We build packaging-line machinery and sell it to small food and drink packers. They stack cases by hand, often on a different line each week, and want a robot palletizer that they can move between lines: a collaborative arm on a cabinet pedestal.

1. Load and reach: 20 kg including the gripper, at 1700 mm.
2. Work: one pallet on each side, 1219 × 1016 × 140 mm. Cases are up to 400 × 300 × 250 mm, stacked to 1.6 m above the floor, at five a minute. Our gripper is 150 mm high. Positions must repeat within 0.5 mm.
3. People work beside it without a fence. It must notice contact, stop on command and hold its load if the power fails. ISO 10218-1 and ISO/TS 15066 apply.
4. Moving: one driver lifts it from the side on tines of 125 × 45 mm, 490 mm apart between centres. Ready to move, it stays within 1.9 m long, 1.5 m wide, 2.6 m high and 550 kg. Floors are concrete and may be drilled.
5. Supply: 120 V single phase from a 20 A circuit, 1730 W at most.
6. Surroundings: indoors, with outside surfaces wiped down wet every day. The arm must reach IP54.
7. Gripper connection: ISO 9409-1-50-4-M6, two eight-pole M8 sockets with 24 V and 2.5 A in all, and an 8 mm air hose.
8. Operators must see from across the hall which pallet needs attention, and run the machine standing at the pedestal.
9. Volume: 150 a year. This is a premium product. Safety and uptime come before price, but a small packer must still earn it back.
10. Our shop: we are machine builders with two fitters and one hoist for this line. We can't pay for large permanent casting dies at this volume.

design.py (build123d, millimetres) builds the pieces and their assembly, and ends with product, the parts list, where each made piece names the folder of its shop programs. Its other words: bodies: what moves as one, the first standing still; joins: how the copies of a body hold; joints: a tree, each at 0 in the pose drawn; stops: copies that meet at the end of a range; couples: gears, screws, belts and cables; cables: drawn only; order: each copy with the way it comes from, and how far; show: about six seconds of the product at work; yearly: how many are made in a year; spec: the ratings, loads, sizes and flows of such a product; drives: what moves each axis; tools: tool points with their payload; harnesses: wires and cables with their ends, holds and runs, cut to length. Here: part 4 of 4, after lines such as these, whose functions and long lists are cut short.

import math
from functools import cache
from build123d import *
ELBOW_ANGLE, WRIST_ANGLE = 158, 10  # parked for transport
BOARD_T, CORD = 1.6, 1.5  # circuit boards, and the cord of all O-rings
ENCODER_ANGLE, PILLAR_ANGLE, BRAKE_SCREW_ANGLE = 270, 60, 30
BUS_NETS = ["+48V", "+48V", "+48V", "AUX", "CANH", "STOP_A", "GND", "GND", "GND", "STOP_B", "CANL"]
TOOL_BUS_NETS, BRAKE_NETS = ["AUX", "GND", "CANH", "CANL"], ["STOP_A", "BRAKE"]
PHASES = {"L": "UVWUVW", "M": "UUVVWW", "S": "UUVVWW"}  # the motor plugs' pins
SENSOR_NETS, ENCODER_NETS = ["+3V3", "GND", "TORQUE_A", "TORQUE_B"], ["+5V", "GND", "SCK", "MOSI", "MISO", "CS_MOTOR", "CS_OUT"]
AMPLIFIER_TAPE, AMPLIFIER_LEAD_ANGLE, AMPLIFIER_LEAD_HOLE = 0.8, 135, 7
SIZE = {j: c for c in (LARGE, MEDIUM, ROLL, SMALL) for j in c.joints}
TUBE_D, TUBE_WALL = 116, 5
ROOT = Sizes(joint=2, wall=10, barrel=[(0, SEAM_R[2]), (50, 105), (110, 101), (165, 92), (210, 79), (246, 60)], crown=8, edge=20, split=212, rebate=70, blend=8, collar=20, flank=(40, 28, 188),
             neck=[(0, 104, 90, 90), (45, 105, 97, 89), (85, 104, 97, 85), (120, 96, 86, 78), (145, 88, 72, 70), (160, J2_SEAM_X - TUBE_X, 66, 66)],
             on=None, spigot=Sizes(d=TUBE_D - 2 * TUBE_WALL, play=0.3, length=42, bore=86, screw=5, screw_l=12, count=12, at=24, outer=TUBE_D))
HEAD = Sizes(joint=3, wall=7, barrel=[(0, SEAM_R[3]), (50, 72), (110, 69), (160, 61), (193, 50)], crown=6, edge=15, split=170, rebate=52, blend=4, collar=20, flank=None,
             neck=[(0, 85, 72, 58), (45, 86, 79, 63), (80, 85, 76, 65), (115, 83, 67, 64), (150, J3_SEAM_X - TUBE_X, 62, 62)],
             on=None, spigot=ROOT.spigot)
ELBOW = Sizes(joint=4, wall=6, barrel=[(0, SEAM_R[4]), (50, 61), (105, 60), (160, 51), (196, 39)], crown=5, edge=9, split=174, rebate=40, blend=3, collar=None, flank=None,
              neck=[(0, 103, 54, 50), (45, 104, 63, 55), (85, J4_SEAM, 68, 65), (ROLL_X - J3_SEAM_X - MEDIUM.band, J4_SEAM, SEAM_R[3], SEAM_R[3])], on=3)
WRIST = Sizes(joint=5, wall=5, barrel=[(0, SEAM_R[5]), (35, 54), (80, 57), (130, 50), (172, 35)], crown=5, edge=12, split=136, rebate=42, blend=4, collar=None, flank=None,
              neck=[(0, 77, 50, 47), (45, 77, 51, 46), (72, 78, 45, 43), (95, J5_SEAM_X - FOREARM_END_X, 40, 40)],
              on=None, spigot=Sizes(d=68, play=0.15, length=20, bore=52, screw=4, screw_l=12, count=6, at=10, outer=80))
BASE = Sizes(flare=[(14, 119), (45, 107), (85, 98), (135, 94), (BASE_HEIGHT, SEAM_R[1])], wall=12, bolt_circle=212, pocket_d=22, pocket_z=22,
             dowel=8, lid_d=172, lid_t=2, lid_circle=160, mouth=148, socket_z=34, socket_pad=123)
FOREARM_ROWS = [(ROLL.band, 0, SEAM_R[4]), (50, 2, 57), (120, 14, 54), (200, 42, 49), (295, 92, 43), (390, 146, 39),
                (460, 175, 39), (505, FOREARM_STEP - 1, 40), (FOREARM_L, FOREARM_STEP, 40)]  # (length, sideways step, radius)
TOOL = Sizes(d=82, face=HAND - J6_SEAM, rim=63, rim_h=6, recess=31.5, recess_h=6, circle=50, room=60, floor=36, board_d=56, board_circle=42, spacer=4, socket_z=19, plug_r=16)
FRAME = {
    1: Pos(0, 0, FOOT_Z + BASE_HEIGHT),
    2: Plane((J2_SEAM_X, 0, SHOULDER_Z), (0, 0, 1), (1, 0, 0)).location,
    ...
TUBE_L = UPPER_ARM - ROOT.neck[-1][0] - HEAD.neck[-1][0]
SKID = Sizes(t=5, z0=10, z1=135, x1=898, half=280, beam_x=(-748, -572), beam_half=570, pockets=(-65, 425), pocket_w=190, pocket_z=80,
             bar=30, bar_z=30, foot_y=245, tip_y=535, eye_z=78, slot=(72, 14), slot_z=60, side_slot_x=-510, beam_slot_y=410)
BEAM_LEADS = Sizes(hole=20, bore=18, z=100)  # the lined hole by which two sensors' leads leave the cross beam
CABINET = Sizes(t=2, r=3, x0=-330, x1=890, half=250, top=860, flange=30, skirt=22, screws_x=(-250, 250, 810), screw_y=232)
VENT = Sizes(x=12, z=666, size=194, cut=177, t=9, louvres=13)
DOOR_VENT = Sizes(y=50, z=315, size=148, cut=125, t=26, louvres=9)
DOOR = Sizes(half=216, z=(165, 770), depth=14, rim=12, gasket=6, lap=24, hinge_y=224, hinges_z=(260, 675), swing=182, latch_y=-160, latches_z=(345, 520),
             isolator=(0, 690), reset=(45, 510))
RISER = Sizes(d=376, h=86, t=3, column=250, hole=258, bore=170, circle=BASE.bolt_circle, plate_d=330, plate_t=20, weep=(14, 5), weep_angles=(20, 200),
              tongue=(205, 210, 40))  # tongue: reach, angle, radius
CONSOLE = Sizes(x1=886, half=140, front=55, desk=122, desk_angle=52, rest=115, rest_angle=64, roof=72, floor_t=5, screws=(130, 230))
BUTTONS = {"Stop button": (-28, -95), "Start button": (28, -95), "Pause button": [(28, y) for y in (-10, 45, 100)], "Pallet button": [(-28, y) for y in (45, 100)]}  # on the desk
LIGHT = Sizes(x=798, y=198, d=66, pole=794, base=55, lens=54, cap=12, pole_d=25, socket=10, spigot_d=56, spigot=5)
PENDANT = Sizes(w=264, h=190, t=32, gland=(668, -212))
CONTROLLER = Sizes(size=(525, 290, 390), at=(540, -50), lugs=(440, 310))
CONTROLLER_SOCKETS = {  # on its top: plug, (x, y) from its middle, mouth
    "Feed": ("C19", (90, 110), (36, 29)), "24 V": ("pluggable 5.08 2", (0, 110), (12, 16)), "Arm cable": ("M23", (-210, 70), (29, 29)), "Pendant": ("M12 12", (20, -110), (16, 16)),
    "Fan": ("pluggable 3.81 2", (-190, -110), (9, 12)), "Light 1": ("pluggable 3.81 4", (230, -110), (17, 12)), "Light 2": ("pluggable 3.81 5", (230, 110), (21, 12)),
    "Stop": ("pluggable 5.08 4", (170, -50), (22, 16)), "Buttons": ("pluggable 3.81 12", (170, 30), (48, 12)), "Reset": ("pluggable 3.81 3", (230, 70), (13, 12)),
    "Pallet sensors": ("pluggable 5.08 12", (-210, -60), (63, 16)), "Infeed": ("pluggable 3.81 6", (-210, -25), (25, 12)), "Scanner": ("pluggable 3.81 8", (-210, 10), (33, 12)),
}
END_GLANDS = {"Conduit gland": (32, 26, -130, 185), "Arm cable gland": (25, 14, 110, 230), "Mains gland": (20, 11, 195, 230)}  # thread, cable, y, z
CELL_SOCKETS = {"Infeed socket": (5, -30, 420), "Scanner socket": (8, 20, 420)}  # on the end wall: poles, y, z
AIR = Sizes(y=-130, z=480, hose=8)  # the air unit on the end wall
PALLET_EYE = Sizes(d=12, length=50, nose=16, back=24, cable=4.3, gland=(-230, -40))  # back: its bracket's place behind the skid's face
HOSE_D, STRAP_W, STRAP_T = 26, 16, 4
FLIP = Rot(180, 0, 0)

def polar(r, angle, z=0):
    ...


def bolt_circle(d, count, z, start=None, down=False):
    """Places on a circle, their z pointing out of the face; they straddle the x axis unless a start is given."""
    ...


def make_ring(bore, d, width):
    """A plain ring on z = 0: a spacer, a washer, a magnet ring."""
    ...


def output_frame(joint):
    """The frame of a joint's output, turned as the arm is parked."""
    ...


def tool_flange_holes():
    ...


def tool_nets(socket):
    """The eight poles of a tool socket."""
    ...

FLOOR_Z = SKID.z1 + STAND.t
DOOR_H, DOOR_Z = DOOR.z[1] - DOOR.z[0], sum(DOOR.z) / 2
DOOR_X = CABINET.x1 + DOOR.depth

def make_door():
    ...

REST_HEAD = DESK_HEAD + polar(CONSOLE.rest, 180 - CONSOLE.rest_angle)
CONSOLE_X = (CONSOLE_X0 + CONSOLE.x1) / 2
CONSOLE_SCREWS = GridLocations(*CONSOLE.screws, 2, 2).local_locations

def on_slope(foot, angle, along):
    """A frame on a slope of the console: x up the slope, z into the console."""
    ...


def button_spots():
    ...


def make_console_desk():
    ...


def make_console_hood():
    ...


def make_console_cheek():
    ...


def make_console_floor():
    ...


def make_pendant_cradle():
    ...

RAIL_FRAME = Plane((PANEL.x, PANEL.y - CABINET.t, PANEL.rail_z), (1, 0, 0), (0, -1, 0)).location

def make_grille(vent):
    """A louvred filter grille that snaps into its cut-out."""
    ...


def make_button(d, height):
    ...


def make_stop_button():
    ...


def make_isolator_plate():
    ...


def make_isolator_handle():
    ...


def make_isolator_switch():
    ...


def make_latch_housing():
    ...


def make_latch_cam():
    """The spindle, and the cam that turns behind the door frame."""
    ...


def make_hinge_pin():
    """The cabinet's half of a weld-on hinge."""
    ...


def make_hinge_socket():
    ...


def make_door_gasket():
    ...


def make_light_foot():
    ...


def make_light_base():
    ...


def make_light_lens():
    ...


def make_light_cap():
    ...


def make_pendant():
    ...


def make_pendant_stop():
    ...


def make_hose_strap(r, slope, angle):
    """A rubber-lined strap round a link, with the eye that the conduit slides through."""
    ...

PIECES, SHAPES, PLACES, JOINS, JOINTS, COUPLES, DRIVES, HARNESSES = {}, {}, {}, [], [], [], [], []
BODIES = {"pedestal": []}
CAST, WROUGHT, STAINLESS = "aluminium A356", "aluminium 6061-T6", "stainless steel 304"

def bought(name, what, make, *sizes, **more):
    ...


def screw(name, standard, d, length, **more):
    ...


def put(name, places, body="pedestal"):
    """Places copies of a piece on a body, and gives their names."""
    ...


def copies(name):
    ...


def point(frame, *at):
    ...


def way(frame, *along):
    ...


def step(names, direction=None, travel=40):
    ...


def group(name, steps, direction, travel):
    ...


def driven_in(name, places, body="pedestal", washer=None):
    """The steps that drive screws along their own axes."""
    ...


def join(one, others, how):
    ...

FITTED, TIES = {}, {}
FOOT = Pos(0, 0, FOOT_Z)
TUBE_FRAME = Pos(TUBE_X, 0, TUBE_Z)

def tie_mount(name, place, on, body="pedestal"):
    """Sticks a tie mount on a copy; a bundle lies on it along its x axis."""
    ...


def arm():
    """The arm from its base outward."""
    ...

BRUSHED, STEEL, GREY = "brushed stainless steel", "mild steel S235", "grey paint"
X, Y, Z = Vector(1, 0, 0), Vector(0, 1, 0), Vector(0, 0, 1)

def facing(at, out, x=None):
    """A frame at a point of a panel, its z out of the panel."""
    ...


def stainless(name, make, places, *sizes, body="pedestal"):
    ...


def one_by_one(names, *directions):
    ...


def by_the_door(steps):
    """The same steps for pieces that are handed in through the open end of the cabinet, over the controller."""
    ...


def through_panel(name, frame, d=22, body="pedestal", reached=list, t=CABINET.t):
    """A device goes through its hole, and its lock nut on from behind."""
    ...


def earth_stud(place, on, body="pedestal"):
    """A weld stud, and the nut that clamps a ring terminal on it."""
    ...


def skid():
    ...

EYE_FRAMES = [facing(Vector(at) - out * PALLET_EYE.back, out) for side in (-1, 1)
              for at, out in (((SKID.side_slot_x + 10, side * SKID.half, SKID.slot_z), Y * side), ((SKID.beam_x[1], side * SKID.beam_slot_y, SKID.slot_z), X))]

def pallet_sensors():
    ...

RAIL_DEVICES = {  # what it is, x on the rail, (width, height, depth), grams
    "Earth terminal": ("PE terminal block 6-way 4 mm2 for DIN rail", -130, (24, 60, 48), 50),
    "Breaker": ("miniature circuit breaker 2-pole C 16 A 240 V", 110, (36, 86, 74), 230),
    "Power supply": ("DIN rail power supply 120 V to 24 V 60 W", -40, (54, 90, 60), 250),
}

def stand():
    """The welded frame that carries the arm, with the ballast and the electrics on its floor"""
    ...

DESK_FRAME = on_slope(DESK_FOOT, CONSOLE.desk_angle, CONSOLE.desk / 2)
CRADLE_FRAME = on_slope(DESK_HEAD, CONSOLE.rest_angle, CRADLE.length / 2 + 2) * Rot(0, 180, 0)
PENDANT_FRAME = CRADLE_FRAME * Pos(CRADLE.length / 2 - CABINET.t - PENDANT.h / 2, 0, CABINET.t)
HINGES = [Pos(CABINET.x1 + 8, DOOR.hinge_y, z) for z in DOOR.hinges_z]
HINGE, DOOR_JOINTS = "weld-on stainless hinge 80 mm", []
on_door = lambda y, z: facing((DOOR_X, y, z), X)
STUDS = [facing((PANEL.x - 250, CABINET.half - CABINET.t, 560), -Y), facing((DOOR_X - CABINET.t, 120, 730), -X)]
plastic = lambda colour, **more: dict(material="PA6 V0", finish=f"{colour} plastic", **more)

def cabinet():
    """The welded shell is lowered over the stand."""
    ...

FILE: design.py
def controls():
    """The console with its buttons and the pendant, and the two stack lights."""
    desk = stainless("Console desk", make_console_desk, DESK_FRAME)
    hood = stainless("Console hood", make_console_hood, on_slope(REST_HEAD, 0, CONSOLE.roof / 2))
    cheeks = stainless("Console cheek", make_console_cheek, [facing((0, y, CABINET.top), -Y) for y in (CABINET.t - CONSOLE.half, CONSOLE.half)])
    floor_at = Pos(CONSOLE_X, 0, CABINET.top)
    floor, cradle = stainless("Console floor", make_console_floor, floor_at), stainless("Pendant cradle", make_pendant_cradle, CRADLE_FRAME)
    join(cheeks, desk + hood + floor, "weld")
    join(hood, desk + cradle, "weld")
    join(cheeks + desk + hood + floor, ["Cabinet top-1"], "glue")  # a bed of sealant under the screwed console
    bought("Stop button", "emergency stop button 22 mm, 2 NC, 24 V 3 A, IP65 with panel seal", make_stop_button, **plastic("#c8141e", grams=45))
    for name, colour in (("Start button", "#7fb5ad"), ("Pause button", "#e0a070"), ("Pallet button", "light grey"), ("Reset button", "light grey")):
        bought(name, f"push button 22 mm, 1 NO, 24 V 3 A, IP65 with panel seal, {name.split()[0].lower()}", make_button, 29, 12, **plastic(colour, grams=22))
    out = way(CRADLE_FRAME, 0, 0, 1)
    steps = [*group("console", [step(floor), *one_by_one(cheeks, -Y, Y), step(desk, X, 120), step(hood, Z, 270), step(cradle, out),
                                *(line for name, spot in button_spots() for line in through_panel(name, DESK_FRAME * Pos(*spot) * FLIP))], Z, 40),
             *by_the_door(driven_in(screw("Console screw", "ISO4762", 5, 8), [floor_at * p * Pos(0, 0, -CABINET.t) * FLIP for p in CONSOLE_SCREWS]))]
    pendant = "teach pendant with 10 inch screen and emergency stop"
    tablet = put(bought("Pendant", pendant, make_pendant, material="PC-ABS", finish="white plastic", grams=800), PENDANT_FRAME)
    join(tablet, cradle, "rests")
    steps.append(step(tablet + put(bought("Pendant stop", pendant, make_pendant_stop, **plastic("#c8141e")), PENDANT_FRAME * Pos(22 - PENDANT.h / 2, 60, PENDANT.t)), out, 60))
    tower = f"LED stack light 24 V 5 W, red, amber, green, on {LIGHT.pole - 14 + 2 * LIGHT.socket} mm pole, IP65"  # its lenses show above a full stack
    for side in (-1, 1):
        foot, z = Pos(LIGHT.x, side * LIGHT.y, CABINET.top), LIGHT.pole + LIGHT.base
        mounted, nut = through_panel(bought("Light foot", tower, make_light_foot, **plastic("black")), foot, reached=by_the_door)
        mounted["put"] += put(bought("Light pole", tower, make_ring, 21, LIGHT.pole_d, LIGHT.pole - 14 + 2 * LIGHT.socket, material="aluminium", finish="aluminium"), foot * Pos(0, 0, 14 - LIGHT.socket))
        mounted["put"] += put(bought("Light base", tower, make_light_base, **plastic("black", grams=90)), foot * Pos(0, 0, LIGHT.pole))
        for k, (name, colour) in enumerate((("Green lens", "#1f8a35"), ("Amber lens", "#e8481c"), ("Red lens", "#8f1016"))):
            mounted["put"] += put(bought(name, tower, make_light_lens, material="PC", finish=f"{colour} plastic", grams=70), foot * Pos(0, 0, z + k * LIGHT.lens))
        mounted["put"] += put(bought("Light cap", tower, make_light_cap, **plastic("black", grams=15)), foot * Pos(0, 0, z + 3 * LIGHT.lens))
        steps += [mounted, nut]
    return steps


def door():
    pan_at = facing((DOOR_X, 0, DOOR_Z), -X)
    pan = stainless("Door", make_door, pan_at, body="door")
    sockets = put(bought("Hinge socket", HINGE, make_hinge_socket, material=STAINLESS, finish=BRUSHED), HINGES, "door")
    pins = put(bought("Hinge pin", HINGE, make_hinge_pin, material=STAINLESS, finish=BRUSHED), HINGES)
    gasket = put(bought("Door gasket", f"self-adhesive EPDM foam strip 12x{DOOR.gasket}", make_door_gasket, material="foam", finish="black rubber"), facing((CABINET.x1 - CABINET.t, 0, DOOR_Z), X))
    hood = put(bought("Door grille", "hooded outlet filter, cut-out 125", make_grille, DOOR_VENT, material="ABS", finish="light grey plastic"), on_door(DOOR_VENT.y, DOOR_VENT.z), "door")
    join(sockets, pan, "weld")
    join(pins, ["Cabinet back-1"], "weld")
    join(gasket, ["Door frame-1"], "glue")
    join(hood, pan, "snap")
    isolator, at = "lockable main switch 2-pole 240 V 20 A, door mounting, IP65", on_door(*DOOR.isolator)
    front, nut = through_panel(bought("Isolator plate", isolator, make_isolator_plate, **plastic("#f0a81e", grams=40)), at, body="door")
    front["put"] += put(bought("Isolator handle", isolator, make_isolator_handle, **plastic("#d81e14")), at, "door")
    ties = [step(tie_mount(name, facing((DOOR_X - CABINET.t - 1, 120, z), -X, Z), pan[0], "door"), -X) for name, z in (("door", 650), ("door low", 520))]
    steps = [step(pan), *earth_stud(STUDS[1], pan, "door"), step(sockets + pins, Y), *ties, step(hood, X), front, nut,
             step(put(bought("Isolator", isolator, make_isolator_switch, **plastic("black", grams=110)), at, "door"), -X), *through_panel("Reset button", on_door(*DOOR.reset), body="door")]
    latch, zinc = "quarter-turn cam latch with friction spring, IP65", dict(material="zinc", finish="chrome")
    DOOR_JOINTS.append({"name": "door", "type": "hinge", "on": "pedestal", "moves": "door", "at": point(HINGES[0], 0, 0, 0), "axis": [0, 0, 1], "range": [0, DOOR.swing],  # until its face meets the cabinet's corner
                   "after": {"latch 1": 90, "latch 2": 90}, "holds_by": "hand"})
    for k, z in enumerate(DOOR.latches_z, 1):
        at = on_door(DOOR.latch_y, z)
        steps += through_panel(bought("Latch housing", latch, make_latch_housing, **zinc), at, body="door")
        steps.append(step(put(bought("Latch cam", latch, make_latch_cam, **zinc), at, f"latch {k}"), -X))
        DOOR_JOINTS.append({"name": f"latch {k}", "type": "hinge", "on": "door", "moves": f"latch {k}", "at": point(at, 0, 0, 0), "axis": [1, 0, 0], "range": [0, 90],
                       "holds_by": [f"Latch housing-{k}", f"Latch cam-{k}"]})
    # The door is hung with its latches open, and the gasket is laid from its roll, door open, once the hinges are welded
    return [{"group": "door", "steps": steps}, {"put": ["@door"], "path": [[0, 16, 0], [120, 0, 0]]}, {"put": gasket, "in_place": "wound"}]


def strap_on_forearm(row):
    (z0, x0, _), (z, x, r), (z1, x1, _) = FOREARM_ROWS[row - 1:row + 2]
    return FRAME[4] * Pos(x, 0, z), r, round((x1 - x0) / (z1 - z0), 2)


STRAPS = [  # piece, link, body, place, radius, slope, angle of the eye
    ("Arm strap", "Arm tube-1", "upper arm", TUBE_FRAME * Pos(0, 0, ROOT.spigot.at) * Rot(0, 0, 75), TUBE_D / 2, 0, 0),
    ("Arm strap", "Arm tube-1", "upper arm", TUBE_FRAME * Pos(0, 0, TUBE_L - ROOT.spigot.at) * Rot(0, 0, 20), TUBE_D / 2, 0, 0),
    ("Forearm strap", "Forearm-1", "forearm", *strap_on_forearm(4), 270),
    ("Wrist strap", "Forearm-1", "forearm", *strap_on_forearm(6), 270),
]


def straps():
    steps = []
    for name, link, body, place, r, slope, angle in STRAPS:
        strap = put(bought(name, f"conduit clip on a hook-and-loop strap for {2 * r:g} mm", make_hose_strap, r, slope, angle, material="rubber", finish="black rubber"), place, body)
        join(strap, [link], "clamp")
        steps.append({"put": strap, "in_place": "wound"})
    return steps


ORDER = [*skid(), *pallet_sensors(), *stand(), *cabinet(), *controls(), *door(), *group("arm", arm(), Z, 30),
         *({"put": put("Stand bolt", FOOT * p), "path": [[0, 0, 120], point(Location(), 4 * p.position.X, 4 * p.position.Y, 0)]} for p in bolt_circle(BASE.bolt_circle, 4, BASE.pocket_z)),
         *straps()]


# ================================================================ wiring
def harness(name, ends, holds, runs, **more):
    """A run is a list of ends, holds and points, or (cover, list). The free lengths go in after each end or hold that another follows."""
    lengths, laid = iter(FREE_LENGTHS.get(name, ())), []
    for run in runs:
        cover, run = run if isinstance(run, tuple) else (None, run)
        via = [part for item in run[:-1] for part in ([item, next(lengths, 0)] if isinstance(item, str) else [item])] + run[-1:]
        laid.append({"via": via, "cover": cover} if cover else via)
    HARNESSES.append({"name": name, "ends": ends, "holds": holds, "runs": laid, **more})


def end(on, by, at, out, **more):
    return {"on": on, "by": by, "at": list(at), "out": list(out), **more}


def socket_on(board, ref, **more):
    return {"board": board, "ref": ref, **more}


def fork(at, along):
    return {"at": list(at), "along": list(along)}


def wires(nets, sizes, amps):
    """Pin for pin, from end a to end b."""
    return [[net, f"a.{k}", f"b.{k}", size, load] for k, (net, size, load) in enumerate(zip(nets, sizes, amps), 1)]


def in_joint(j, r, angle, depth):
    return point(FRAME[j], *polar(r, angle, -depth))


def over_the_driver(j, use):
    """The loop to one of a driver's plugs, which face the cover, from its notch or from the bore."""
    b, top = SIZE[j].driver, SIZE[j].driver_at + BOARD_T
    above = lambda at, height: point(FRAME[j], at.X, at.Y, -top - height)
    plug, start = polar(*b.plugs[use]), polar(b.lead_r, b.notches[use][0]) if use in b.notches else polar(2, b.plugs[use][1])
    if use in b.lying:
        faces, reach, _ = b.lying[use]
        return [above((plug + polar(reach, faces) + start * 3) / 4, 9)]
    return [above(start, b.rise[use]), above((start + plug) / 2, b.rise[use] + 2 + (start - plug).length / 2)]


def on_driver(j, use, **more):
    """Each use has a housing of its own kind; like ones, the two of the bus, are wired alike."""
    b = SIZE[j].driver
    out = {"out": way(FRAME[j], *polar(1, b.lying[use][0]))} if use in b.lying else {}
    return socket_on(FITTED[j].driver, f"J{list(b.plugs).index(use) + 1}", **out, **more)


def through_shaft(j):
    """From the driver's second bus plug through its grommet and the cable tube to the output."""
    return [*over_the_driver(j, "bus out")[::-1], f"J{j} bore", point(output_frame(j), *polar(-1, AMPLIFIER_LEAD_ANGLE, -8 if j == 6 else SIZE[j].pocket_z + 3))]


def held(name, ends, run, **more):
    """A harness whose holds are all among the ties, clips and grommets."""
    runs = run if isinstance(run, tuple) else [run]
    holds = {item: TIES[item] for via in runs for item in (via[1] if isinstance(via, tuple) else via) if isinstance(item, str) and item not in ends}
    harness(name, ends, holds, runs, **more)


def joint_leads(j):
    """Motor (two wires a phase), brake, encoders and torque sensor to their driver."""
    c, fitted, frame, b = SIZE[j].drive, FITTED[j], FRAME[j], SIZE[j].driver
    angle = lambda use: b.notches[use][0]
    lead = lambda copy, use, r, depth: end(copy, "lead", in_joint(j, r, angle(use), depth), way(frame, *polar(1, angle(use))), row=way(frame, *polar(1, angle(use) + 90)), pitch=0.3)
    past_edge = lambda use: [in_joint(j, b.lead_r, angle(use), c.driver_at), *over_the_driver(j, use), "b"]
    motor_at, fine = c.rear_at - c.lead_hole / 2 - 0.5, [f"AWG30 flex {colour}" for colour in ("red", "black", "white", "green", "yellow", "blue", "grey")]
    phase, amps = {"L": ("AWG14 PTFE", 15.5), "M": ("AWG16 PTFE", 8), "S": ("AWG22 PTFE", 2.5)}[c.name]
    front = [point(output_frame(j), *polar(r, AMPLIFIER_LEAD_ANGLE, SIZE[j].pocket_z + z)) for r, z in (((c.lead_r + c.tube_bore / 2) / 2, 8), (c.tube_bore / 2 - 2, -2))]
    held(f"J{j} motor", {"a": lead(fitted.stator, "motor", c.stator / 2 - 2, motor_at), "b": on_driver(j, "motor", fitted_in_place=True)},
         ["a", in_joint(j, c.housing_d / 2 + 5, angle("motor"), motor_at + 7), *past_edge("motor")], after=fitted.last,
         wires=wires(PHASES[c.name], [f"{phase} {dict(U='brown', V='black', W='grey')[net]}" for net in PHASES[c.name]], [amps] * 6))
    held(f"J{j} brake", {"a": lead(fitted.brake, "brake", c.brake_d / 2, c.brake_end - 6), "b": on_driver(j, "brake")}, ["a", *past_edge("brake")], after=fitted.last,
         wires=wires(BRAKE_NETS, ["AWG26 PTFE red", "AWG26 PTFE blue"], [0.13] * 2))
    held(f"J{j} encoders", {"a": socket_on(fitted.encoder, "J1", out=way(frame, *polar(1, ENCODER_ANGLE)), after=fitted.encoder), "b": on_driver(j, "encoder")},
         ["a", *past_edge("encoder")], after=fitted.last, wires=wires(ENCODER_NETS, fine, [0.12] * 2 + [0.01] * 5))
    held(f"J{j} torque", {"a": socket_on(fitted.amplifier, "J1", after=fitted.amplifier), "b": on_driver(j, "sensor")},
         ["a", f"J{j} flange", front[0], "hand sensor" if j == 6 else front[1], f"J{j} sensor", *over_the_driver(j, "sensor"), "b"], after=fitted.last,
         wires=wires(SENSOR_NETS, fine, [0.02] * 4))


def bus(name, after, a, b, run, gauge=22, plus="+48V"):
    """Three pairs for the motors' 48 V, the logic's supply, the two stop lines, and the data pair."""
    power, amps = f"AWG{gauge} PTFE", {16: 9, 22: 4}[gauge]
    kinds = {"+48V": (f"{power} red", amps), "GND": (f"{power} black", amps), "AUX": ("AWG24 PTFE orange", 1.8), "STOP_A": ("AWG24 PTFE violet", 0.9),
             "STOP_B": ("AWG24 PTFE grey", 0.01), "CANH": ("AWG24 PTFE yellow", 0.05), "CANL": ("AWG24 PTFE green", 0.05)}  # the data pair is twisted
    held(name, {"a": a, "b": b}, run, after=after, wires=wires([net.replace("+48V", plus) for net in BUS_NETS], *zip(*(kinds[net] for net in BUS_NETS))))


def arm_wiring():
    for j in SIZE:
        joint_leads(j)
    alike = "both headers are wired alike"
    first = {j: on_driver(j, "bus in", keyed=alike) for j in SIZE}
    second = {j: on_driver(j, "bus out", keyed=alike, fitted_in_place=True) for j in SIZE}  # its housing goes on once the wires are through the cable tube
    in_neck = lambda h, height: in_joint(h.joint, height, 0, h.neck[-1][1])
    by_motor = lambda j: in_joint(j, SIZE[j].housing_d / 2 + 4, 0, SIZE[j].brake_at - 5)
    from_clip = lambda j, plug="b": [f"J{j}", *over_the_driver(j, "bus in"), plug]
    inlet = end("Arm socket-1", "lead", point(FOOT, BASE.socket_pad - 12, 0, BASE.socket_z), -X, row=[0, 1, 0], pitch=0.5)
    bus("Bus to J1", "@J1 cartridge", inlet, {**first[1], "fitted_in_place": True}, ["a", point(FOOT, 82, 0, BASE.socket_z - 3), point(FOOT, 62, 0, BASE.socket_z - 8), "b"], gauge=16)
    bus("Bus J1 to J2", "@arm root", second[1], second[2], ["a", *through_shaft(1), "shoulder", in_joint(2, 0, 0, -60), *through_shaft(2)[::-1], "b"], gauge=16)
    bus("Bus J2 to J3", "@upper arm shell", first[2], {**first[3], "after": "@J3 cartridge"},
        (from_clip(2, "a")[::-1], ("braid", ["J2", by_motor(2), in_neck(ROOT, 130), "upper arm", in_neck(HEAD, 110), by_motor(3), "J3"]), from_clip(3)), gauge=16)
    bus("Bus J3 to J4", "@J4 cartridge", second[3], first[4], ["a", *through_shaft(3), in_neck(ELBOW, 85), in_joint(4, 48, 0, 68), by_motor(4), *from_clip(4)], plus="WRIST>+48V")
    bus("Bus J4 to J5", "@forearm shell", second[4], {**first[5], "after": "@J5 cartridge"},
        ["a", *through_shaft(4), *(point(FRAME[4], x, 0, z) for z, x, _ in FOREARM_ROWS[2:6]), "forearm", in_neck(WRIST, 90), in_joint(5, 48, 0, 68), by_motor(5), *from_clip(5)])
    bus("Bus J5 to J6", "@J6 cartridge", second[5], first[6], ["a", *through_shaft(5), in_joint(6, 48, 0, 68), by_motor(6), *from_clip(6)])
    held("Bus to tool", {"a": second[6], "b": socket_on("Tool board-1", "J1", after="Tool board-1")}, ["a", *through_shaft(6), "hand", "b"], after="@hand",
         wires=[[net, f"a.{BUS_NETS.index(net) + 1}", f"b.{k}", f"AWG26 flex {colour}", amps]
                for k, (net, colour, amps) in enumerate(zip(TOOL_BUS_NETS, ("orange", "black", "yellow", "green"), (1.6, 1.6, 0.05, 0.05)), 1)])
    for k, place in enumerate(tool_flange_holes().sockets.places):
        frame = FRAME[6] * place
        leads = end(f"Tool socket-{k + 1}", "lead", point(frame, 0, 0, -9), way(frame, 0, 0, -1), row=way(frame, 0, 1, 0), pitch=0.8)
        held(f"Tool socket {k + 1}", {"a": leads, "b": socket_on("Tool board-1", f"J{k + 2}", keyed="each lead reaches only its own header", fitted_in_place=True)}, ["a", "b"], after="Tool socket-2",
             wires=wires(tool_nets(k), [f"AWG26 PTFE {colour}" for colour in ("white", "brown", "green", "yellow", "grey", "pink", "blue", "red")], [0.3] * 4 + [1.5, 0.3, 0.3, 1.5]))


def on_controller(socket, **more):
    plug, at, _ = CONTROLLER_SOCKETS[socket]
    return end("Controller-1", plug, point(Pos(*CONTROLLER.at, FLOOR_Z), *at, CONTROLLER.size[2]), Z, row=[1, 0, 0], **more)


def on_rail(device, side):
    """The terminals at the top (1) or bottom (-1) of a device."""
    _, x, (_, height, _), _ = RAIL_DEVICES[device]
    return end(f"{device}-1", "ferrule", point(RAIL_FRAME, x, side * height / 2, 32), Z * side, row=[1, 0, 0], pitch=18 if device == "Breaker" else 6)


def in_gland(name):
    *_, y, z = END_GLANDS[name]
    return {"by": f"{name}-1", **fork((CABINET.x0 - 4, y, z), X)}


def mains_wiring():
    live, neutral, earth = (f"AWG12 flex {colour}" for colour in ("black", "white", "green-yellow"))
    feed, small = 13.8, 0.6  # amps of the controller and of the 24 V supply
    amps = feed + small
    isolator = lambda side: end("Isolator-1", "ferrule", point(on_door(*DOOR.isolator), 0, 30 * side, -40), Z * side, row=[0, 1, 0], pitch=14)
    ring = lambda k, out: end(f"Earth stud-{k + 1}", "ring M5", point(STUDS[k], 0, 0, 1), out, row=way(STUDS[k], 0, 0, 1))
    harness("Mains",  # the cord goes on to its wall plug
            {"supply": {"by": "open", "at": [-470, 240, SKID.z1 + 6], "out": [1, 0, 0]}, "jacket": {"by": "strip", **fork((365, 230, 779), X)},
             "pe": on_rail("Earth terminal", 1), "breaker": on_rail("Breaker", 1), "line": isolator(1), "load": isolator(-1), "stud": ring(1, -Z)},
            {"gland": in_gland("Mains gland"), "low": TIES["low wall"], "wall": TIES["back wall"], "fork": fork((430, 190, 765), X), "panel": TIES["panel"], "door": TIES["door"]},
            [["supply", "gland", [-200, 225, 260], "low", [150, 228, 660], "wall", "jacket"], ["jacket", "fork", [700, 185, 765], "panel"], ["fork", "pe"],
             ("spiral", ["panel", [800, 140, 580], "door"]), ["panel", [725, 175, 735], "breaker"],
             ["door", [870, 50, 750], "line"], ["door", [880, 90, 680], [865, 30, 620], "load"], ["door", "stud"]],
            cables=[{"kind": "3x4 cable", "d": END_GLANDS["Mains gland"][1], "from": "supply", "to": "jacket",
                     "cores": [["L", "1", "1", "black", amps], ["N", "2", "2", "white", amps], ["PE", "3", "3", "green-yellow", 0]]}],
            wires=[["L", "jacket.1", "line.1", live, amps], ["N", "jacket.2", "line.2", neutral, amps], ["PE", "jacket.3", "pe.1", earth], ["PE", "pe.2", "stud.1", earth],
                   ["L1", "load.1", "breaker.1", live, amps], ["N1", "load.2", "breaker.2", neutral, amps]])
    harness("Feed",
            {"breaker": on_rail("Breaker", -1), "supply": on_rail("Power supply", -1), "pe": on_rail("Earth terminal", -1), "inlet": on_controller("Feed"), "stud": ring(0, X)},
            {"left": fork((500, 166, 540), X), "right": fork((620, 160, 540), X)},
            [["pe", "left", "right", [645, 125, 610], [637, 90, 650], "inlet"], ["stud", [375, 160, 545], "left"], ["right", [575, 166, 555], "supply"], ["right", [680, 166, 545], "breaker"]],
            wires=[["L2", "breaker.1", "inlet.1", live, feed], ["N2", "breaker.2", "inlet.2", neutral, feed], ["L2", "breaker.1", "supply.1", live, small], ["N2", "breaker.2", "supply.2", neutral, small],
                   ["PE", "pe.1", "stud.1", earth], ["PE", "pe.2", "supply.3", earth], ["PE", "pe.3", "inlet.3", earth]])


def control_wiring():
    def leads(name, source, via, nets, colours, amps, cover=None, **holds):
        harness(name, {"a": source, "b": on_controller(name)}, holds, [(cover, ["a", *via, "b"])], wires=wires(nets, [f"AWG22 flex {c}" for c in colours], [amps] * len(nets)))

    behind = lambda copy, frame: end(copy, "ferrule", point(frame, 0, 0, -30), way(frame, 0, 0, -1), row=way(frame, 0, 1, 0), pitch=4)
    leads("24 V", on_rail("Power supply", 1), [[548, 130, 725], [542, 70, 660]], ["+24V", "0V"], ["red", "blue"], 2.5, "twisted")
    leads("Fan", end("Fan-1", "lead", (VENT.x + 60, 30 - CABINET.half, 700), X, pitch=2), ["tie", [375, -200, 660]], ["+24V", "0V"], ["red", "blue"], 0.35, tie=TIES["front wall"])
    leads("Reset", behind("Reset button-1", on_door(*DOOR.reset)), [[855, 85, 485], "tie", [860, 100, 600], [780, 90, 640]], ["+24V", "RESET"], ["red", "grey"], 0.01, tie=TIES["door low"])
    for k, side in ((1, -1), (2, 1)):
        leads(f"Light {k}", end(f"Light foot-{k}", "lead", (LIGHT.x, side * LIGHT.y, CABINET.top - 14), -Z, pitch=1.8), [],
              ["0V", f"RED{k}", f"AMBER{k}", f"GREEN{k}"], ["blue", "red", "orange", "green"], 0.2, "sleeve")
    stop, *buttons = [behind(f"{name}-{k}", place) for name in BUTTONS for k, place in enumerate(PLACES[name], 1)]
    leads("Stop", stop, [[795, -95, 860]], ["STOP_A1", "STOP_A2", "STOP_B1", "STOP_B2"], ["yellow", "yellow", "orange", "orange"], 0.05, "sleeve")
    harness("Buttons", {"plug": on_controller("Buttons"), **{f"b{k}": button for k, button in enumerate(buttons)}}, {"fork": fork((770, 30, 870), Z)},
            [("spiral", ["plug", "fork"]), *(["fork", f"b{k}"] for k in range(len(buttons)))],
            wires=[[net, f"plug.{2 * k + pin}", f"b{k}.{pin}", f"AWG22 flex {colour}", 0.01] for k in range(len(buttons)) for pin, net, colour in ((1, "+24V", "red"), (2, f"IN{k + 1}", "grey"))])
    # The pendant has 4.5 m of cable. For transport it is coiled beside the controller; the gland is slackened to draw it out
    coil = [point(Pos(560, -205 - k, 380) * Rot(90, 0, 0), *polar(200, -45 * k)) for k in range(21)]
    harness("Pendant", {"a": end("Pendant-1", "lead", point(PENDANT_FRAME, 20, -PENDANT.w / 2, 10), -Y), "b": on_controller("Pendant", fitted_in_place=True)},
            {"gland": {"by": "Pendant gland-1", **fork((*PENDANT.gland, CABINET.top + 4), Z)}, "tie": TIES["pendant"]},
            [["a", [735, -205, 1070], [690, -212, 1010], "gland", *coil, "tie", [530, -170, 710], "b"]],
            cables=[{"kind": "12x0.14 screened cable", "d": 6, "from": "a", "to": "b", "amps": 1}])
    cores = [("+48V", "red", 13.5), ("+48V", "brown", 13.5), ("GND", "black", 13.5), ("GND", "blue", 13.5), ("AUX", "orange 0.5 mm2", 1.8), ("STOP_A", "violet 0.5 mm2", 0.9),
             ("STOP_B", "grey 0.5 mm2", 0.01), ("CANH", "yellow 0.25 mm2", 0.05), ("CANL", "green 0.25 mm2", 0.05)]
    harness("Arm cable", {"a": on_controller("Arm cable", fitted_in_place=True), "b": end("Arm socket-1", "M23", point(FOOT, BASE.socket_pad + 20, 0, BASE.socket_z), X, exit=[0, 1, 0])},
            {"gland": in_gland("Arm cable gland")},
            [["a", [230, 25, 740], [0, 50, 500], [-200, 90, 270], "gland", [-470, 115, 350], [-410, 130, 770], [-280, 150, 890], [-80, 235, 890], [100, 210, 980], "b"]],
            cables=[{"kind": "4x4 screened hybrid cable", "d": END_GLANDS["Arm cable gland"][1], "from": "a", "to": "b",
                     "cores": [[net, str(k), str(k), colour, amps] for k, (net, colour, amps) in enumerate(cores, 1)]}])

def cell_wiring():
    """The pallet sensors, the sockets for infeed and area scanner, and the gripper's air."""
    e, (x, y) = PALLET_EYE, PALLET_EYE.gland
    eyes = {f"eye {k}": end(f"Pallet sensor-{k}", "lead", point(frame, 0, 0, e.nose - e.length), way(frame, 0, 0, -1)) for k, frame in enumerate(EYE_FRAMES, 1)}
    TIES["deck gland"] = {"by": "Deck gland-1", **fork((x, y, SKID.z1 + 4), Z)}
    held("Pallet sensors", {**eyes, "plug": on_controller("Pallet sensors", fitted_in_place=True)},
         (["eye 1", "deck"], ["eye 3", "deck"], *([f"eye {2 * k + 2}", f"beam {k}", *([SKID.beam_x[1] + dx, side * 3, BEAM_LEADS.z] for dx in (-20, 15)), "deck"] for k, side in enumerate((-1, 1))),
          ("ties", ["deck", [x - 60, y, 75], [x - 12, y, 85], "deck gland", [x + 30, y, 290], [20, -100, 420], "post", [280, -115, 640], "plug"])),
         cables=[{"kind": "3x0.25 sensor cable", "d": e.cable, "from": eye, "to": "plug",
                  "cores": [[net, str(pin), str(3 * k + pin), colour, 0.03] for pin, net, colour in ((1, "+24V", "brown"), (2, "0V", "blue"), (3, f"PALLET{k + 1}", "black"))]}
                 for k, eye in enumerate(eyes)])
    for name, nets in (("Infeed", ["+24V", "CASE_READY", "0V", "INFEED_RUN", "INFEED_FAULT"]), ("Scanner", ["WARN", "+24V", "FIELD_A", "FIELD_B", "OSSD1", "OSSD2", "0V", "RESTART"])):
        _, y, z = CELL_SOCKETS[f"{name} socket"]
        harness(name, {"a": end(f"{name} socket-1", "lead", (CABINET.x0 + CABINET.t + 10, y, z), X, row=[0, 1, 0], pitch=0.8), "b": on_controller(name, fitted_in_place=True)}, {},
                [("sleeve", ["a", [0, y - 20, 520], [260, y - 50, 630], "b"])],
                wires=wires(nets, ["AWG24 " + {"+24V": "brown", "0V": "blue"}.get(net, "white") for net in nets], [0.1] * len(nets)))
    *_, y, z = END_GLANDS["Conduit gland"]
    harness("Air",  # the hose goes on inside the conduit
            {"a": end("Air unit-1", "fitting", (CABINET.x0 + CABINET.t + 16, AIR.y, AIR.z), X), "b": {"by": "open", "at": [CABINET.x0 - 20, y, z], "out": list(X)}}, {},
            [["a", [-235, y, AIR.z - 80], [-235, y, z + 80], "b"]], cables=[{"kind": "PU hose", "d": AIR.hose, "from": "a", "to": "b"}])


def conduit():
    """The conduit with the gripper's air hose: up the end wall, loosely round the riser for J1, up the arm, in a loop for J3 and J4, and on in a tail for the wrist."""
    def eye(k):
        *_, body, place, r, slope, angle = STRAPS[k]
        return [body, point(place, *polar(r + HOSE_D, angle)), way(place, *Vector(slope, 0, 1).normalized())]

    def along_forearm(row):
        length, x, r = FOREARM_ROWS[row]
        return ["forearm", point(FRAME[4], x, -r - HOSE_D, length)]

    d, _, y, z = END_GLANDS["Conduit gland"]
    coil = [polar(r, angle, CABINET.top + RISER.h + rise) for r, angle, rise in
            ((176, 235, 24), (174, 280, 15), (172, 330, 14), (168, 20, 14), (160, 70, 14), (150, 120, 14), (143, 170, 14), (141, 220, 14), (143, 265, 22), (190, 305, 48))]
    fixed = [(-490, y, z + 10), (-545, y, 330), (-467, y, 642), (-400, y, 810), (-330, y, 905), *coil, (150, -135, 1060), (80, -125, 1120), (0, -120, 1160)]
    loop = [(-130, 45, 2062), (-112, 48, 1990), (-98, 62, 1830), (-130, 95, 1680), (-230, 140, 1610), (-290, 215, 1720), (-250, 230, 1850)]
    return {"d": HOSE_D, "finish": "black plastic", "through": [
        ["pedestal", [CABINET.x0 - d - 4, y, z], [-1, 0, 0]], *(["pedestal", [round(v) for v in p]] for p in fixed),
        ["shoulder", [-90, -75, 1195]], ["shoulder", [-125, 30, 1215]], ["shoulder", [-135, 125, 1310]], eye(0), ["upper arm", [-225, 88, 1790]], eye(1),
        *(["upper arm", list(p)] for p in loop[:4]), *(["forearm", list(p)] for p in loop[4:]), eye(2), along_forearm(5), eye(3), along_forearm(8)]}


LEAD_LENGTHS = {"L": dict(motor=[80], brake=[70], encoders=[65], torque=[15, 210, 45]), "M": dict(motor=[120], brake=[60], encoders=[45], torque=[12, 185, 45]),
                "S": dict(motor=[90], brake=[50], encoders=[34], torque=[9, 155, 33])}
FREE_LENGTHS = {f"J{j} {use}": lengths for j, c in SIZE.items() for use, lengths in LEAD_LENGTHS[c.drive.name].items()} | {
    "J6 torque": [9, 22, 135, 33], "Bus to J1": [70], "Bus J1 to J2": [31, 365, 420, 31], "Bus J2 to J3": [23, 600, 275, 70], "Bus J3 to J4": [50, 325, 50],
    "Bus J4 to J5": [39, 645, 200, 50], "Bus J5 to J6": [39, 250, 50], "Bus to tool": [39, 135, 19], "Tool socket 1": [16], "Tool socket 2": [16],
    "Mains": [185, 430, 485, 66, 85, 405, 135, 360, 145, 205, 200, 72], "Feed": [85, 125, 215, 235, 100, 120],
    "24 V": [265], "Fan": [270, 205], "Reset": [135, 430], "Light 1": [305], "Light 2": [345], "Stop": [410], "Buttons": [340, 180, 120, 110, 135, 90, 120],
    "Pendant": [335, 4065, 280], "Arm cable": [1010, 1515], "Pallet sensors": [265, 345, 265, 470, 265, 470, 210, 650, 260], "Infeed": [760], "Scanner": [760], "Air": [420],
}
arm_wiring()
mains_wiring()
control_wiring()
cell_wiring()


def tool_down(lean, forearm):
    """The joint values at which upper arm and forearm stand at these angles from upright and the flange faces the floor."""
    return {"J2": lean, "J3": forearm - lean - ELBOW_ANGLE, "J4": 0, "J5": 180 - forearm - WRIST_ANGLE}


RAISED = tool_down(15, 80)
SHOW = [
    (RAISED, 1), ({"J1": 110, "J6": -180}, 1.2), ({**tool_down(42, 135), "J4": 30}, 0.6), (RAISED, 0.6),
    ({"J1": 0, "J6": 0}, 1.2), ({**tool_down(58, 150), "J6": 90}, 0.7), ({**RAISED, "J6": 180}, 0.7), ({"J1": 70}, 0.8),
]


if __name__ == "__main__":
    assembly = Compound(children=[
        *copies("Deck"),  # Deck
        *copies("Skid side"),  # Skid side
        *copies("Skid end"),  # Skid end
        *copies("Beam back"),  # Beam back
        *copies("Beam front"),  # Beam front
        *copies("Beam cap"),  # Beam cap
        *copies("Fork channel"),  # Fork channel
        *copies("Foot bar"),  # Foot bar
        *copies("Tie bar"),  # Tie bar
        *copies("Weld nut M12"),  # Weld nut M12
        *copies("Weld nut M24"),  # Weld nut M24
        *copies("Skid screw"),  # Skid screw
        *copies("Levelling foot"),  # Levelling foot
        *copies("Lifting eye"),  # Lifting eye
        *copies("Sensor bracket"),  # Sensor bracket
        *copies("Sensor nut"),  # Sensor nut
        *copies("Pallet sensor"),  # Pallet sensor
        *copies("Cable bush 20"),  # Cable bush 20
        *copies("Tie mount"),  # Tie mount
        *copies("Tie mount pad"),  # Tie mount pad
        *copies("Lock nut M20"),  # Lock nut M20
        *copies("Deck gland"),  # Deck gland
        *copies("Floor plate"),  # Floor plate
        *copies("Post"),  # Post
        *copies("Arm plate"),  # Arm plate
        *copies("Ballast plate"),  # Ballast plate
        *copies("DIN rail"),  # DIN rail
        *copies("Earth terminal"),  # Earth terminal
        *copies("Breaker"),  # Breaker
        *copies("Power supply"),  # Power supply
        *copies("Electrical panel"),  # Electrical panel
        *copies("Nut M5"),  # Nut M5
        *copies("Rail screw"),  # Rail screw
        *copies("Stand bolt"),  # Stand bolt
        *copies("Ballast bolt"),  # Ballast bolt
        *copies("Washer M12"),  # Washer M12
        *copies("Floor screw"),  # Floor screw
        *copies("Controller stud"),  # Controller stud
        *copies("Controller"),  # Controller
        *copies("Cabinet front"),  # Cabinet front
        *copies("Cabinet back"),  # Cabinet back
        *copies("Cabinet end"),  # Cabinet end
        *copies("Door frame"),  # Door frame
        *copies("Cabinet top"),  # Cabinet top
        *copies("Drip lip"),  # Drip lip
        *copies("Riser drum"),  # Riser drum
        *copies("Riser lid"),  # Riser lid
        *copies("Fan grille"),  # Fan grille
        *copies("Outlet grille"),  # Outlet grille
        *copies("Weld nut M6"),  # Weld nut M6
        *copies("Earth stud"),  # Earth stud
        *copies("Earth nut"),  # Earth nut
        *copies("Emblem spacer"),  # Emblem spacer
        *copies("Emblem plate"),  # Emblem plate
        *copies("Nut M8"),  # Nut M8
        *copies("Lock nut M32"),  # Lock nut M32
        *copies("Conduit gland"),  # Conduit gland
        *copies("Lock nut M25"),  # Lock nut M25
        *copies("Arm cable gland"),  # Arm cable gland
        *copies("Mains gland"),  # Mains gland
        *copies("Lock nut M16"),  # Lock nut M16
        *copies("Infeed socket"),  # Infeed socket
        *copies("Scanner socket"),  # Scanner socket
        *copies("Air unit"),  # Air unit
        *copies("Lock nut M12"),  # Lock nut M12
        *copies("Pendant gland"),  # Pendant gland
        *copies("Column seal"),  # Column seal
        *copies("Shell bolt"),  # Shell bolt
        *copies("Dowel"),  # Dowel
        *copies("Riser column"),  # Riser column
        *copies("Fan"),  # Fan
        *copies("Mounting plate"),  # Mounting plate
        *copies("Column bolt"),  # Column bolt
        *copies("Console desk"),  # Console desk
        *copies("Console hood"),  # Console hood
        *copies("Console cheek"),  # Console cheek
        *copies("Console floor"),  # Console floor
        *copies("Pendant cradle"),  # Pendant cradle
        *copies("Lock nut M22"),  # Lock nut M22
        *copies("Stop button"),  # Stop button
        *copies("Start button"),  # Start button
        *copies("Pause button"),  # Pause button
        *copies("Pallet button"),  # Pallet button
        *copies("Console screw"),  # Console screw
        *copies("Pendant"),  # Pendant
        *copies("Pendant stop"),  # Pendant stop
        *copies("Light foot"),  # Light foot
        *copies("Light pole"),  # Light pole
        *copies("Light base"),  # Light base
        *copies("Green lens"),  # Green lens
        *copies("Amber lens"),  # Amber lens
        *copies("Red lens"),  # Red lens
        *copies("Light cap"),  # Light cap
        *copies("Door"),  # Door
        *copies("Hinge socket"),  # Hinge socket
        *copies("Hinge pin"),  # Hinge pin
        *copies("Door gasket"),  # Door gasket
        *copies("Door grille"),  # Door grille
        *copies("Isolator plate"),  # Isolator plate
        *copies("Isolator handle"),  # Isolator handle
        *copies("Isolator"),  # Isolator
        *copies("Reset button"),  # Reset button
        *copies("Latch housing"),  # Latch housing
        *copies("Latch cam"),  # Latch cam
        *copies("Base"),  # Base
        *copies("Shoulder"),  # Shoulder
        *copies("Arm root"),  # Arm root
        *copies("Arm tube"),  # Arm tube
        *copies("Arm head"),  # Arm head
        *copies("Elbow"),  # Elbow
        *copies("Forearm"),  # Forearm
        *copies("Wrist"),  # Wrist
        *copies("Knuckle"),  # Knuckle
        *copies("Tool flange"),  # Tool flange
        *copies("Trim ring"),  # Trim ring
        *copies("Tool gap pad"),  # Tool gap pad
        *copies("Tool board spacer"),  # Tool board spacer
        *copies("Tool board"),  # Tool board
        *copies("Tool board screw"),  # Tool board screw
        *copies("Tool socket"),  # Tool socket
        *copies("Arm socket"),  # Arm socket
        *copies("Motor housing L"),  # Motor housing L
        *copies("Bearing plate L"),  # Bearing plate L
        *copies("Gear case L"),  # Gear case L
        *copies("Rotor shaft L"),  # Rotor shaft L
        *copies("Output flange L"),  # Output flange L
        *copies("Bearing retainer L"),  # Bearing retainer L
        *copies("Cable tube L"),  # Cable tube L
        *copies("Encoder hub L"),  # Encoder hub L
        *copies("Torque sensor L"),  # Torque sensor L
        *copies("Amplifier board L"),  # Amplifier board L
        *copies("Driver board L"),  # Driver board L
        *copies("Encoder board L"),  # Encoder board L
        *copies("Stator L"),  # Stator L
        *copies("Magnet rotor L"),  # Magnet rotor L
        *copies("Wave generator L"),  # Wave generator L
        *copies("Flexspline L"),  # Flexspline L
        *copies("Friction shim L"),  # Friction shim L
        *copies("Circular spline L"),  # Circular spline L
        *copies("Output bearing outer L"),  # Output bearing outer L
        *copies("Output bearing inner L"),  # Output bearing inner L
        *copies("Brake L"),  # Brake L
        *copies("Brake disc L"),  # Brake disc L
        *copies("Brake hub L"),  # Brake hub L
        *copies("Motor encoder ring L"),  # Motor encoder ring L
        *copies("Output encoder ring L"),  # Output encoder ring L
        *copies("Shaft seal L"),  # Shaft seal L
        *copies("Tube seal L"),  # Tube seal L
        *copies("Output seal L"),  # Output seal L
        *copies("Tube O-ring L"),  # Tube O-ring L
        *copies("Sensor potting L"),  # Sensor potting L
        *copies("Shaft ring L"),  # Shaft ring L
        *copies("Bore ring L"),  # Bore ring L
        *copies("Wave spring L"),  # Wave spring L
        *copies("Amplifier tape L"),  # Amplifier tape L
        *copies("Strain gauge"),  # Strain gauge
        *copies("Rotor bearing inner L"),  # Rotor bearing inner L
        *copies("Rotor bearing outer L"),  # Rotor bearing outer L
        *copies("Tube bearing inner L"),  # Tube bearing inner L
        *copies("Tube bearing outer L"),  # Tube bearing outer L
        *copies("Link pin"),  # Link pin
        *copies("Heat block"),  # Heat block
        *copies("Gap pad"),  # Gap pad
        *copies("Block screw"),  # Block screw
        *copies("Bus grommet L"),  # Bus grommet L
        *copies("Sensor grommet"),  # Sensor grommet
        *copies("Stack screw L"),  # Stack screw L
        *copies("Hub screw L"),  # Hub screw L
        *copies("Retainer screw L"),  # Retainer screw L
        *copies("Cable bush 9"),  # Cable bush 9
        *copies("Rim screw L"),  # Rim screw L
        *copies("Flange O-ring L"),  # Flange O-ring L
        *copies("Brake screw L"),  # Brake screw L
        *copies("Spacer M3"),  # Spacer M3
        *copies("Pillar M3"),  # Pillar M3
        *copies("Driver screw L"),  # Driver screw L
        *copies("Mount screw L"),  # Mount screw L
        *copies("Seam ring J1"),  # Seam ring J1
        *copies("Link screw J1"),  # Link screw J1
        *copies("Bus clip L"),  # Bus clip L
        *copies("Seam ring J2"),  # Seam ring J2
        *copies("Link screw J2"),  # Link screw J2
        *copies("Tube screw"),  # Tube screw
        *copies("Motor housing M"),  # Motor housing M
        *copies("Bearing plate M"),  # Bearing plate M
        *copies("Gear case M"),  # Gear case M
        *copies("Rotor shaft M"),  # Rotor shaft M
        *copies("Output flange M"),  # Output flange M
        *copies("Bearing retainer M"),  # Bearing retainer M
        *copies("Cable tube M"),  # Cable tube M
        *copies("Torque sensor M"),  # Torque sensor M
        *copies("Amplifier board M"),  # Amplifier board M
        *copies("Driver board M"),  # Driver board M
        *copies("Stator M"),  # Stator M
        *copies("Magnet rotor M"),  # Magnet rotor M
        *copies("Wave generator M"),  # Wave generator M
        *copies("Flexspline M"),  # Flexspline M
        *copies("Friction shim M"),  # Friction shim M
        *copies("Circular spline M"),  # Circular spline M
        *copies("Output bearing outer M"),  # Output bearing outer M
        *copies("Output bearing inner M"),  # Output bearing inner M
        *copies("Brake M"),  # Brake M
        *copies("Brake disc M"),  # Brake disc M
        *copies("Brake hub M"),  # Brake hub M
        *copies("Output encoder ring M"),  # Output encoder ring M
        *copies("Shaft seal M"),  # Shaft seal M
        *copies("Output seal M"),  # Output seal M
        *copies("Sensor potting M"),  # Sensor potting M
        *copies("Shaft ring M"),  # Shaft ring M
        *copies("Bore ring M"),  # Bore ring M
        *copies("Wave spring M"),  # Wave spring M
        *copies("Amplifier tape M"),  # Amplifier tape M
        *copies("Rotor bearing inner M"),  # Rotor bearing inner M
        *copies("Rotor bearing outer M"),  # Rotor bearing outer M
        *copies("Tube bearing inner M"),  # Tube bearing inner M
        *copies("Tube bearing outer M"),  # Tube bearing outer M
        *copies("Bus grommet M"),  # Bus grommet M
        *copies("Stack screw M"),  # Stack screw M
        *copies("Hub screw M"),  # Hub screw M
        *copies("Retainer screw M"),  # Retainer screw M
        *copies("Rim screw M"),  # Rim screw M
        *copies("Flange O-ring M"),  # Flange O-ring M
        *copies("Brake screw M"),  # Brake screw M
        *copies("Bus clip M"),  # Bus clip M
        *copies("Mount screw M"),  # Mount screw M
        *copies("Seam ring J3"),  # Seam ring J3
        *copies("Link screw J3"),  # Link screw J3
        *copies("Motor housing S"),  # Motor housing S
        *copies("Bearing plate S"),  # Bearing plate S
        *copies("Gear case R"),  # Gear case R
        *copies("Rotor shaft S"),  # Rotor shaft S
        *copies("Output flange R"),  # Output flange R
        *copies("Bearing retainer R"),  # Bearing retainer R
        *copies("Cable tube S"),  # Cable tube S
        *copies("Encoder hub S"),  # Encoder hub S
        *copies("Torque sensor R"),  # Torque sensor R
        *copies("Amplifier board S"),  # Amplifier board S
        *copies("Driver board S"),  # Driver board S
        *copies("Encoder board S"),  # Encoder board S
        *copies("Stator S"),  # Stator S
        *copies("Magnet rotor S"),  # Magnet rotor S
        *copies("Wave generator S"),  # Wave generator S
        *copies("Flexspline S"),  # Flexspline S
        *copies("Friction shim S"),  # Friction shim S
        *copies("Circular spline S"),  # Circular spline S
        *copies("Output bearing outer R"),  # Output bearing outer R
        *copies("Output bearing inner R"),  # Output bearing inner R
        *copies("Brake S"),  # Brake S
        *copies("Brake disc S"),  # Brake disc S
        *copies("Brake hub S"),  # Brake hub S
        *copies("Motor encoder ring S"),  # Motor encoder ring S
        *copies("Output encoder ring S"),  # Output encoder ring S
        *copies("Shaft seal S"),  # Shaft seal S
        *copies("Tube seal S"),  # Tube seal S
        *copies("Output seal R"),  # Output seal R
        *copies("Tube O-ring S"),  # Tube O-ring S
        *copies("Sensor potting S"),  # Sensor potting S
        *copies("Shaft ring S"),  # Shaft ring S
        *copies("Bore ring S"),  # Bore ring S
        *copies("Wave spring S"),  # Wave spring S
        *copies("Amplifier tape S"),  # Amplifier tape S
        *copies("Rotor bearing inner S"),  # Rotor bearing inner S
        *copies("Rotor bearing outer S"),  # Rotor bearing outer S
        *copies("Tube bearing inner S"),  # Tube bearing inner S
        *copies("Tube bearing outer S"),  # Tube bearing outer S
        *copies("Bus grommet S"),  # Bus grommet S
        *copies("Cable bush 12"),  # Cable bush 12
        *copies("Stack screw S"),  # Stack screw S
        *copies("Hub screw S"),  # Hub screw S
        *copies("Retainer screw R"),  # Retainer screw R
        *copies("Cable bush 7"),  # Cable bush 7
        *copies("Rim screw R"),  # Rim screw R
        *copies("Flange O-ring R"),  # Flange O-ring R
        *copies("Brake screw S"),  # Brake screw S
        *copies("Spacer M2.5"),  # Spacer M2.5
        *copies("Pillar M2.5"),  # Pillar M2.5
        *copies("Driver screw S"),  # Driver screw S
        *copies("Bus clip S"),  # Bus clip S
        *copies("Mount screw R"),  # Mount screw R
        *copies("Seam ring J4"),  # Seam ring J4
        *copies("Link screw J4"),  # Link screw J4
        *copies("Wrist screw"),  # Wrist screw
        *copies("Gear case S"),  # Gear case S
        *copies("Output flange S"),  # Output flange S
        *copies("Bearing retainer S"),  # Bearing retainer S
        *copies("Torque sensor S"),  # Torque sensor S
        *copies("Output bearing outer S"),  # Output bearing outer S
        *copies("Output bearing inner S"),  # Output bearing inner S
        *copies("Output seal S"),  # Output seal S
        *copies("Retainer screw S"),  # Retainer screw S
        *copies("Rim screw S"),  # Rim screw S
        *copies("Flange O-ring S"),  # Flange O-ring S
        *copies("Mount screw S"),  # Mount screw S
        *copies("Seam ring J5"),  # Seam ring J5
        *copies("Link screw J5"),  # Link screw J5
        *copies("Bus grommet J6"),  # Bus grommet J6
        *copies("Seam ring J6"),  # Seam ring J6
        *copies("Link screw J6"),  # Link screw J6
        *copies("Cap O-ring"),  # Cap O-ring
        *copies("Shoulder cap"),  # Shoulder cap
        *copies("Cap screw"),  # Cap screw
        *copies("Base lid"),  # Base lid
        *copies("Cover screw"),  # Cover screw
        *copies("Arm root O-ring"),  # Arm root O-ring
        *copies("Arm root cover"),  # Arm root cover
        *copies("Arm head O-ring"),  # Arm head O-ring
        *copies("Arm head cover"),  # Arm head cover
        *copies("Elbow O-ring"),  # Elbow O-ring
        *copies("Elbow cover"),  # Elbow cover
        *copies("Wrist O-ring"),  # Wrist O-ring
        *copies("Wrist cover"),  # Wrist cover
        *copies("Knuckle O-ring"),  # Knuckle O-ring
        *copies("Knuckle cover"),  # Knuckle cover
        *copies("Arm strap"),  # Arm strap
        *copies("Forearm strap"),  # Forearm strap
        *copies("Wrist strap"),  # Wrist strap
    ])

product = {
    "name": "Relocatable collaborative palletizer",
    "yearly": 150,
    "pieces": PIECES,
    "bodies": BODIES,
    "joins": JOINS,
    "joints": JOINTS + DOOR_JOINTS,
    "couples": COUPLES,
    "stops": [{"joint": "door", "at": DOOR.swing, "between": ["Door-1", "Cabinet back-1"]}],
    "drives": DRIVES,
    "tools": [{"on": "Tool flange-1", "at": point(FRAME[6], 0, 0, TOOL.face), "payload_kg": 20}],
    # Rails: 120 V AC, 14.4 A: mains cable > isolator > 16 A breaker > controller and power supply; earth to cabinet, door and both of these.
    #   +48V, 27 A (60 A peak), for the motors alone: controller > contactors > arm cable > arm socket > the bus, from driver to driver through the cable tubes.
    #     A 12 A fuse on J3's driver guards the thinner wires to the wrist. The controller's chopper takes what braking gives back.
    #   AUX, 48 V, fused 2 A, always on: each driver makes its 5 V and 3.3 V of it, and the tool board 24 V, 3 A for the gripper.
    #   STOP_A, 48 V, fused 2 A: feeds the gate drivers and the brake coils. STOP_B: enables the gate drivers and closes a second switch in each coil's circuit.
    #   24 V, 2.5 A: power supply > controller's inputs and outputs > fan, stack lights, buttons, "Pallet sensors", "Infeed" and the area "Scanner".
    # Each joint's driver: motor on J3 ("Jn motor"), brake on J4 ("Jn brake"), torque amplifier on J5 ("Jn torque"), encoder board on J6 ("Jn encoders").
    # The stop buttons of console ("Stop") and pendant ("Pendant") drop the contactors, STOP_A and STOP_B. Either line alone takes the torque off and closes the brakes,
    #   whatever the motors feed back or the processors do; encoders, torque sensors and gripper stay alive. Both lines on with the contactors open free the arm by hand.
    "harnesses": HARNESSES,
    "cables": [conduit()],  # its loops give what palletizing needs: J1 half a turn each way, J2 and J3 in full, J4 a quarter turn
    "order": ORDER,
    "show": [{"move": move, "seconds": seconds} for move, seconds in SHOW],
    "spec": {"grams": 450000, "volts": 120, "watts": 1730, "ip": 54, "mates": [["Tool flange-1", "PCD 50"]],
             "loads": [{"on": "Tool flange-1", "newtons": 200, "way": [0, 0, -1], "at": point(FRAME[6], 0, 0, TOOL.face)}]},
}
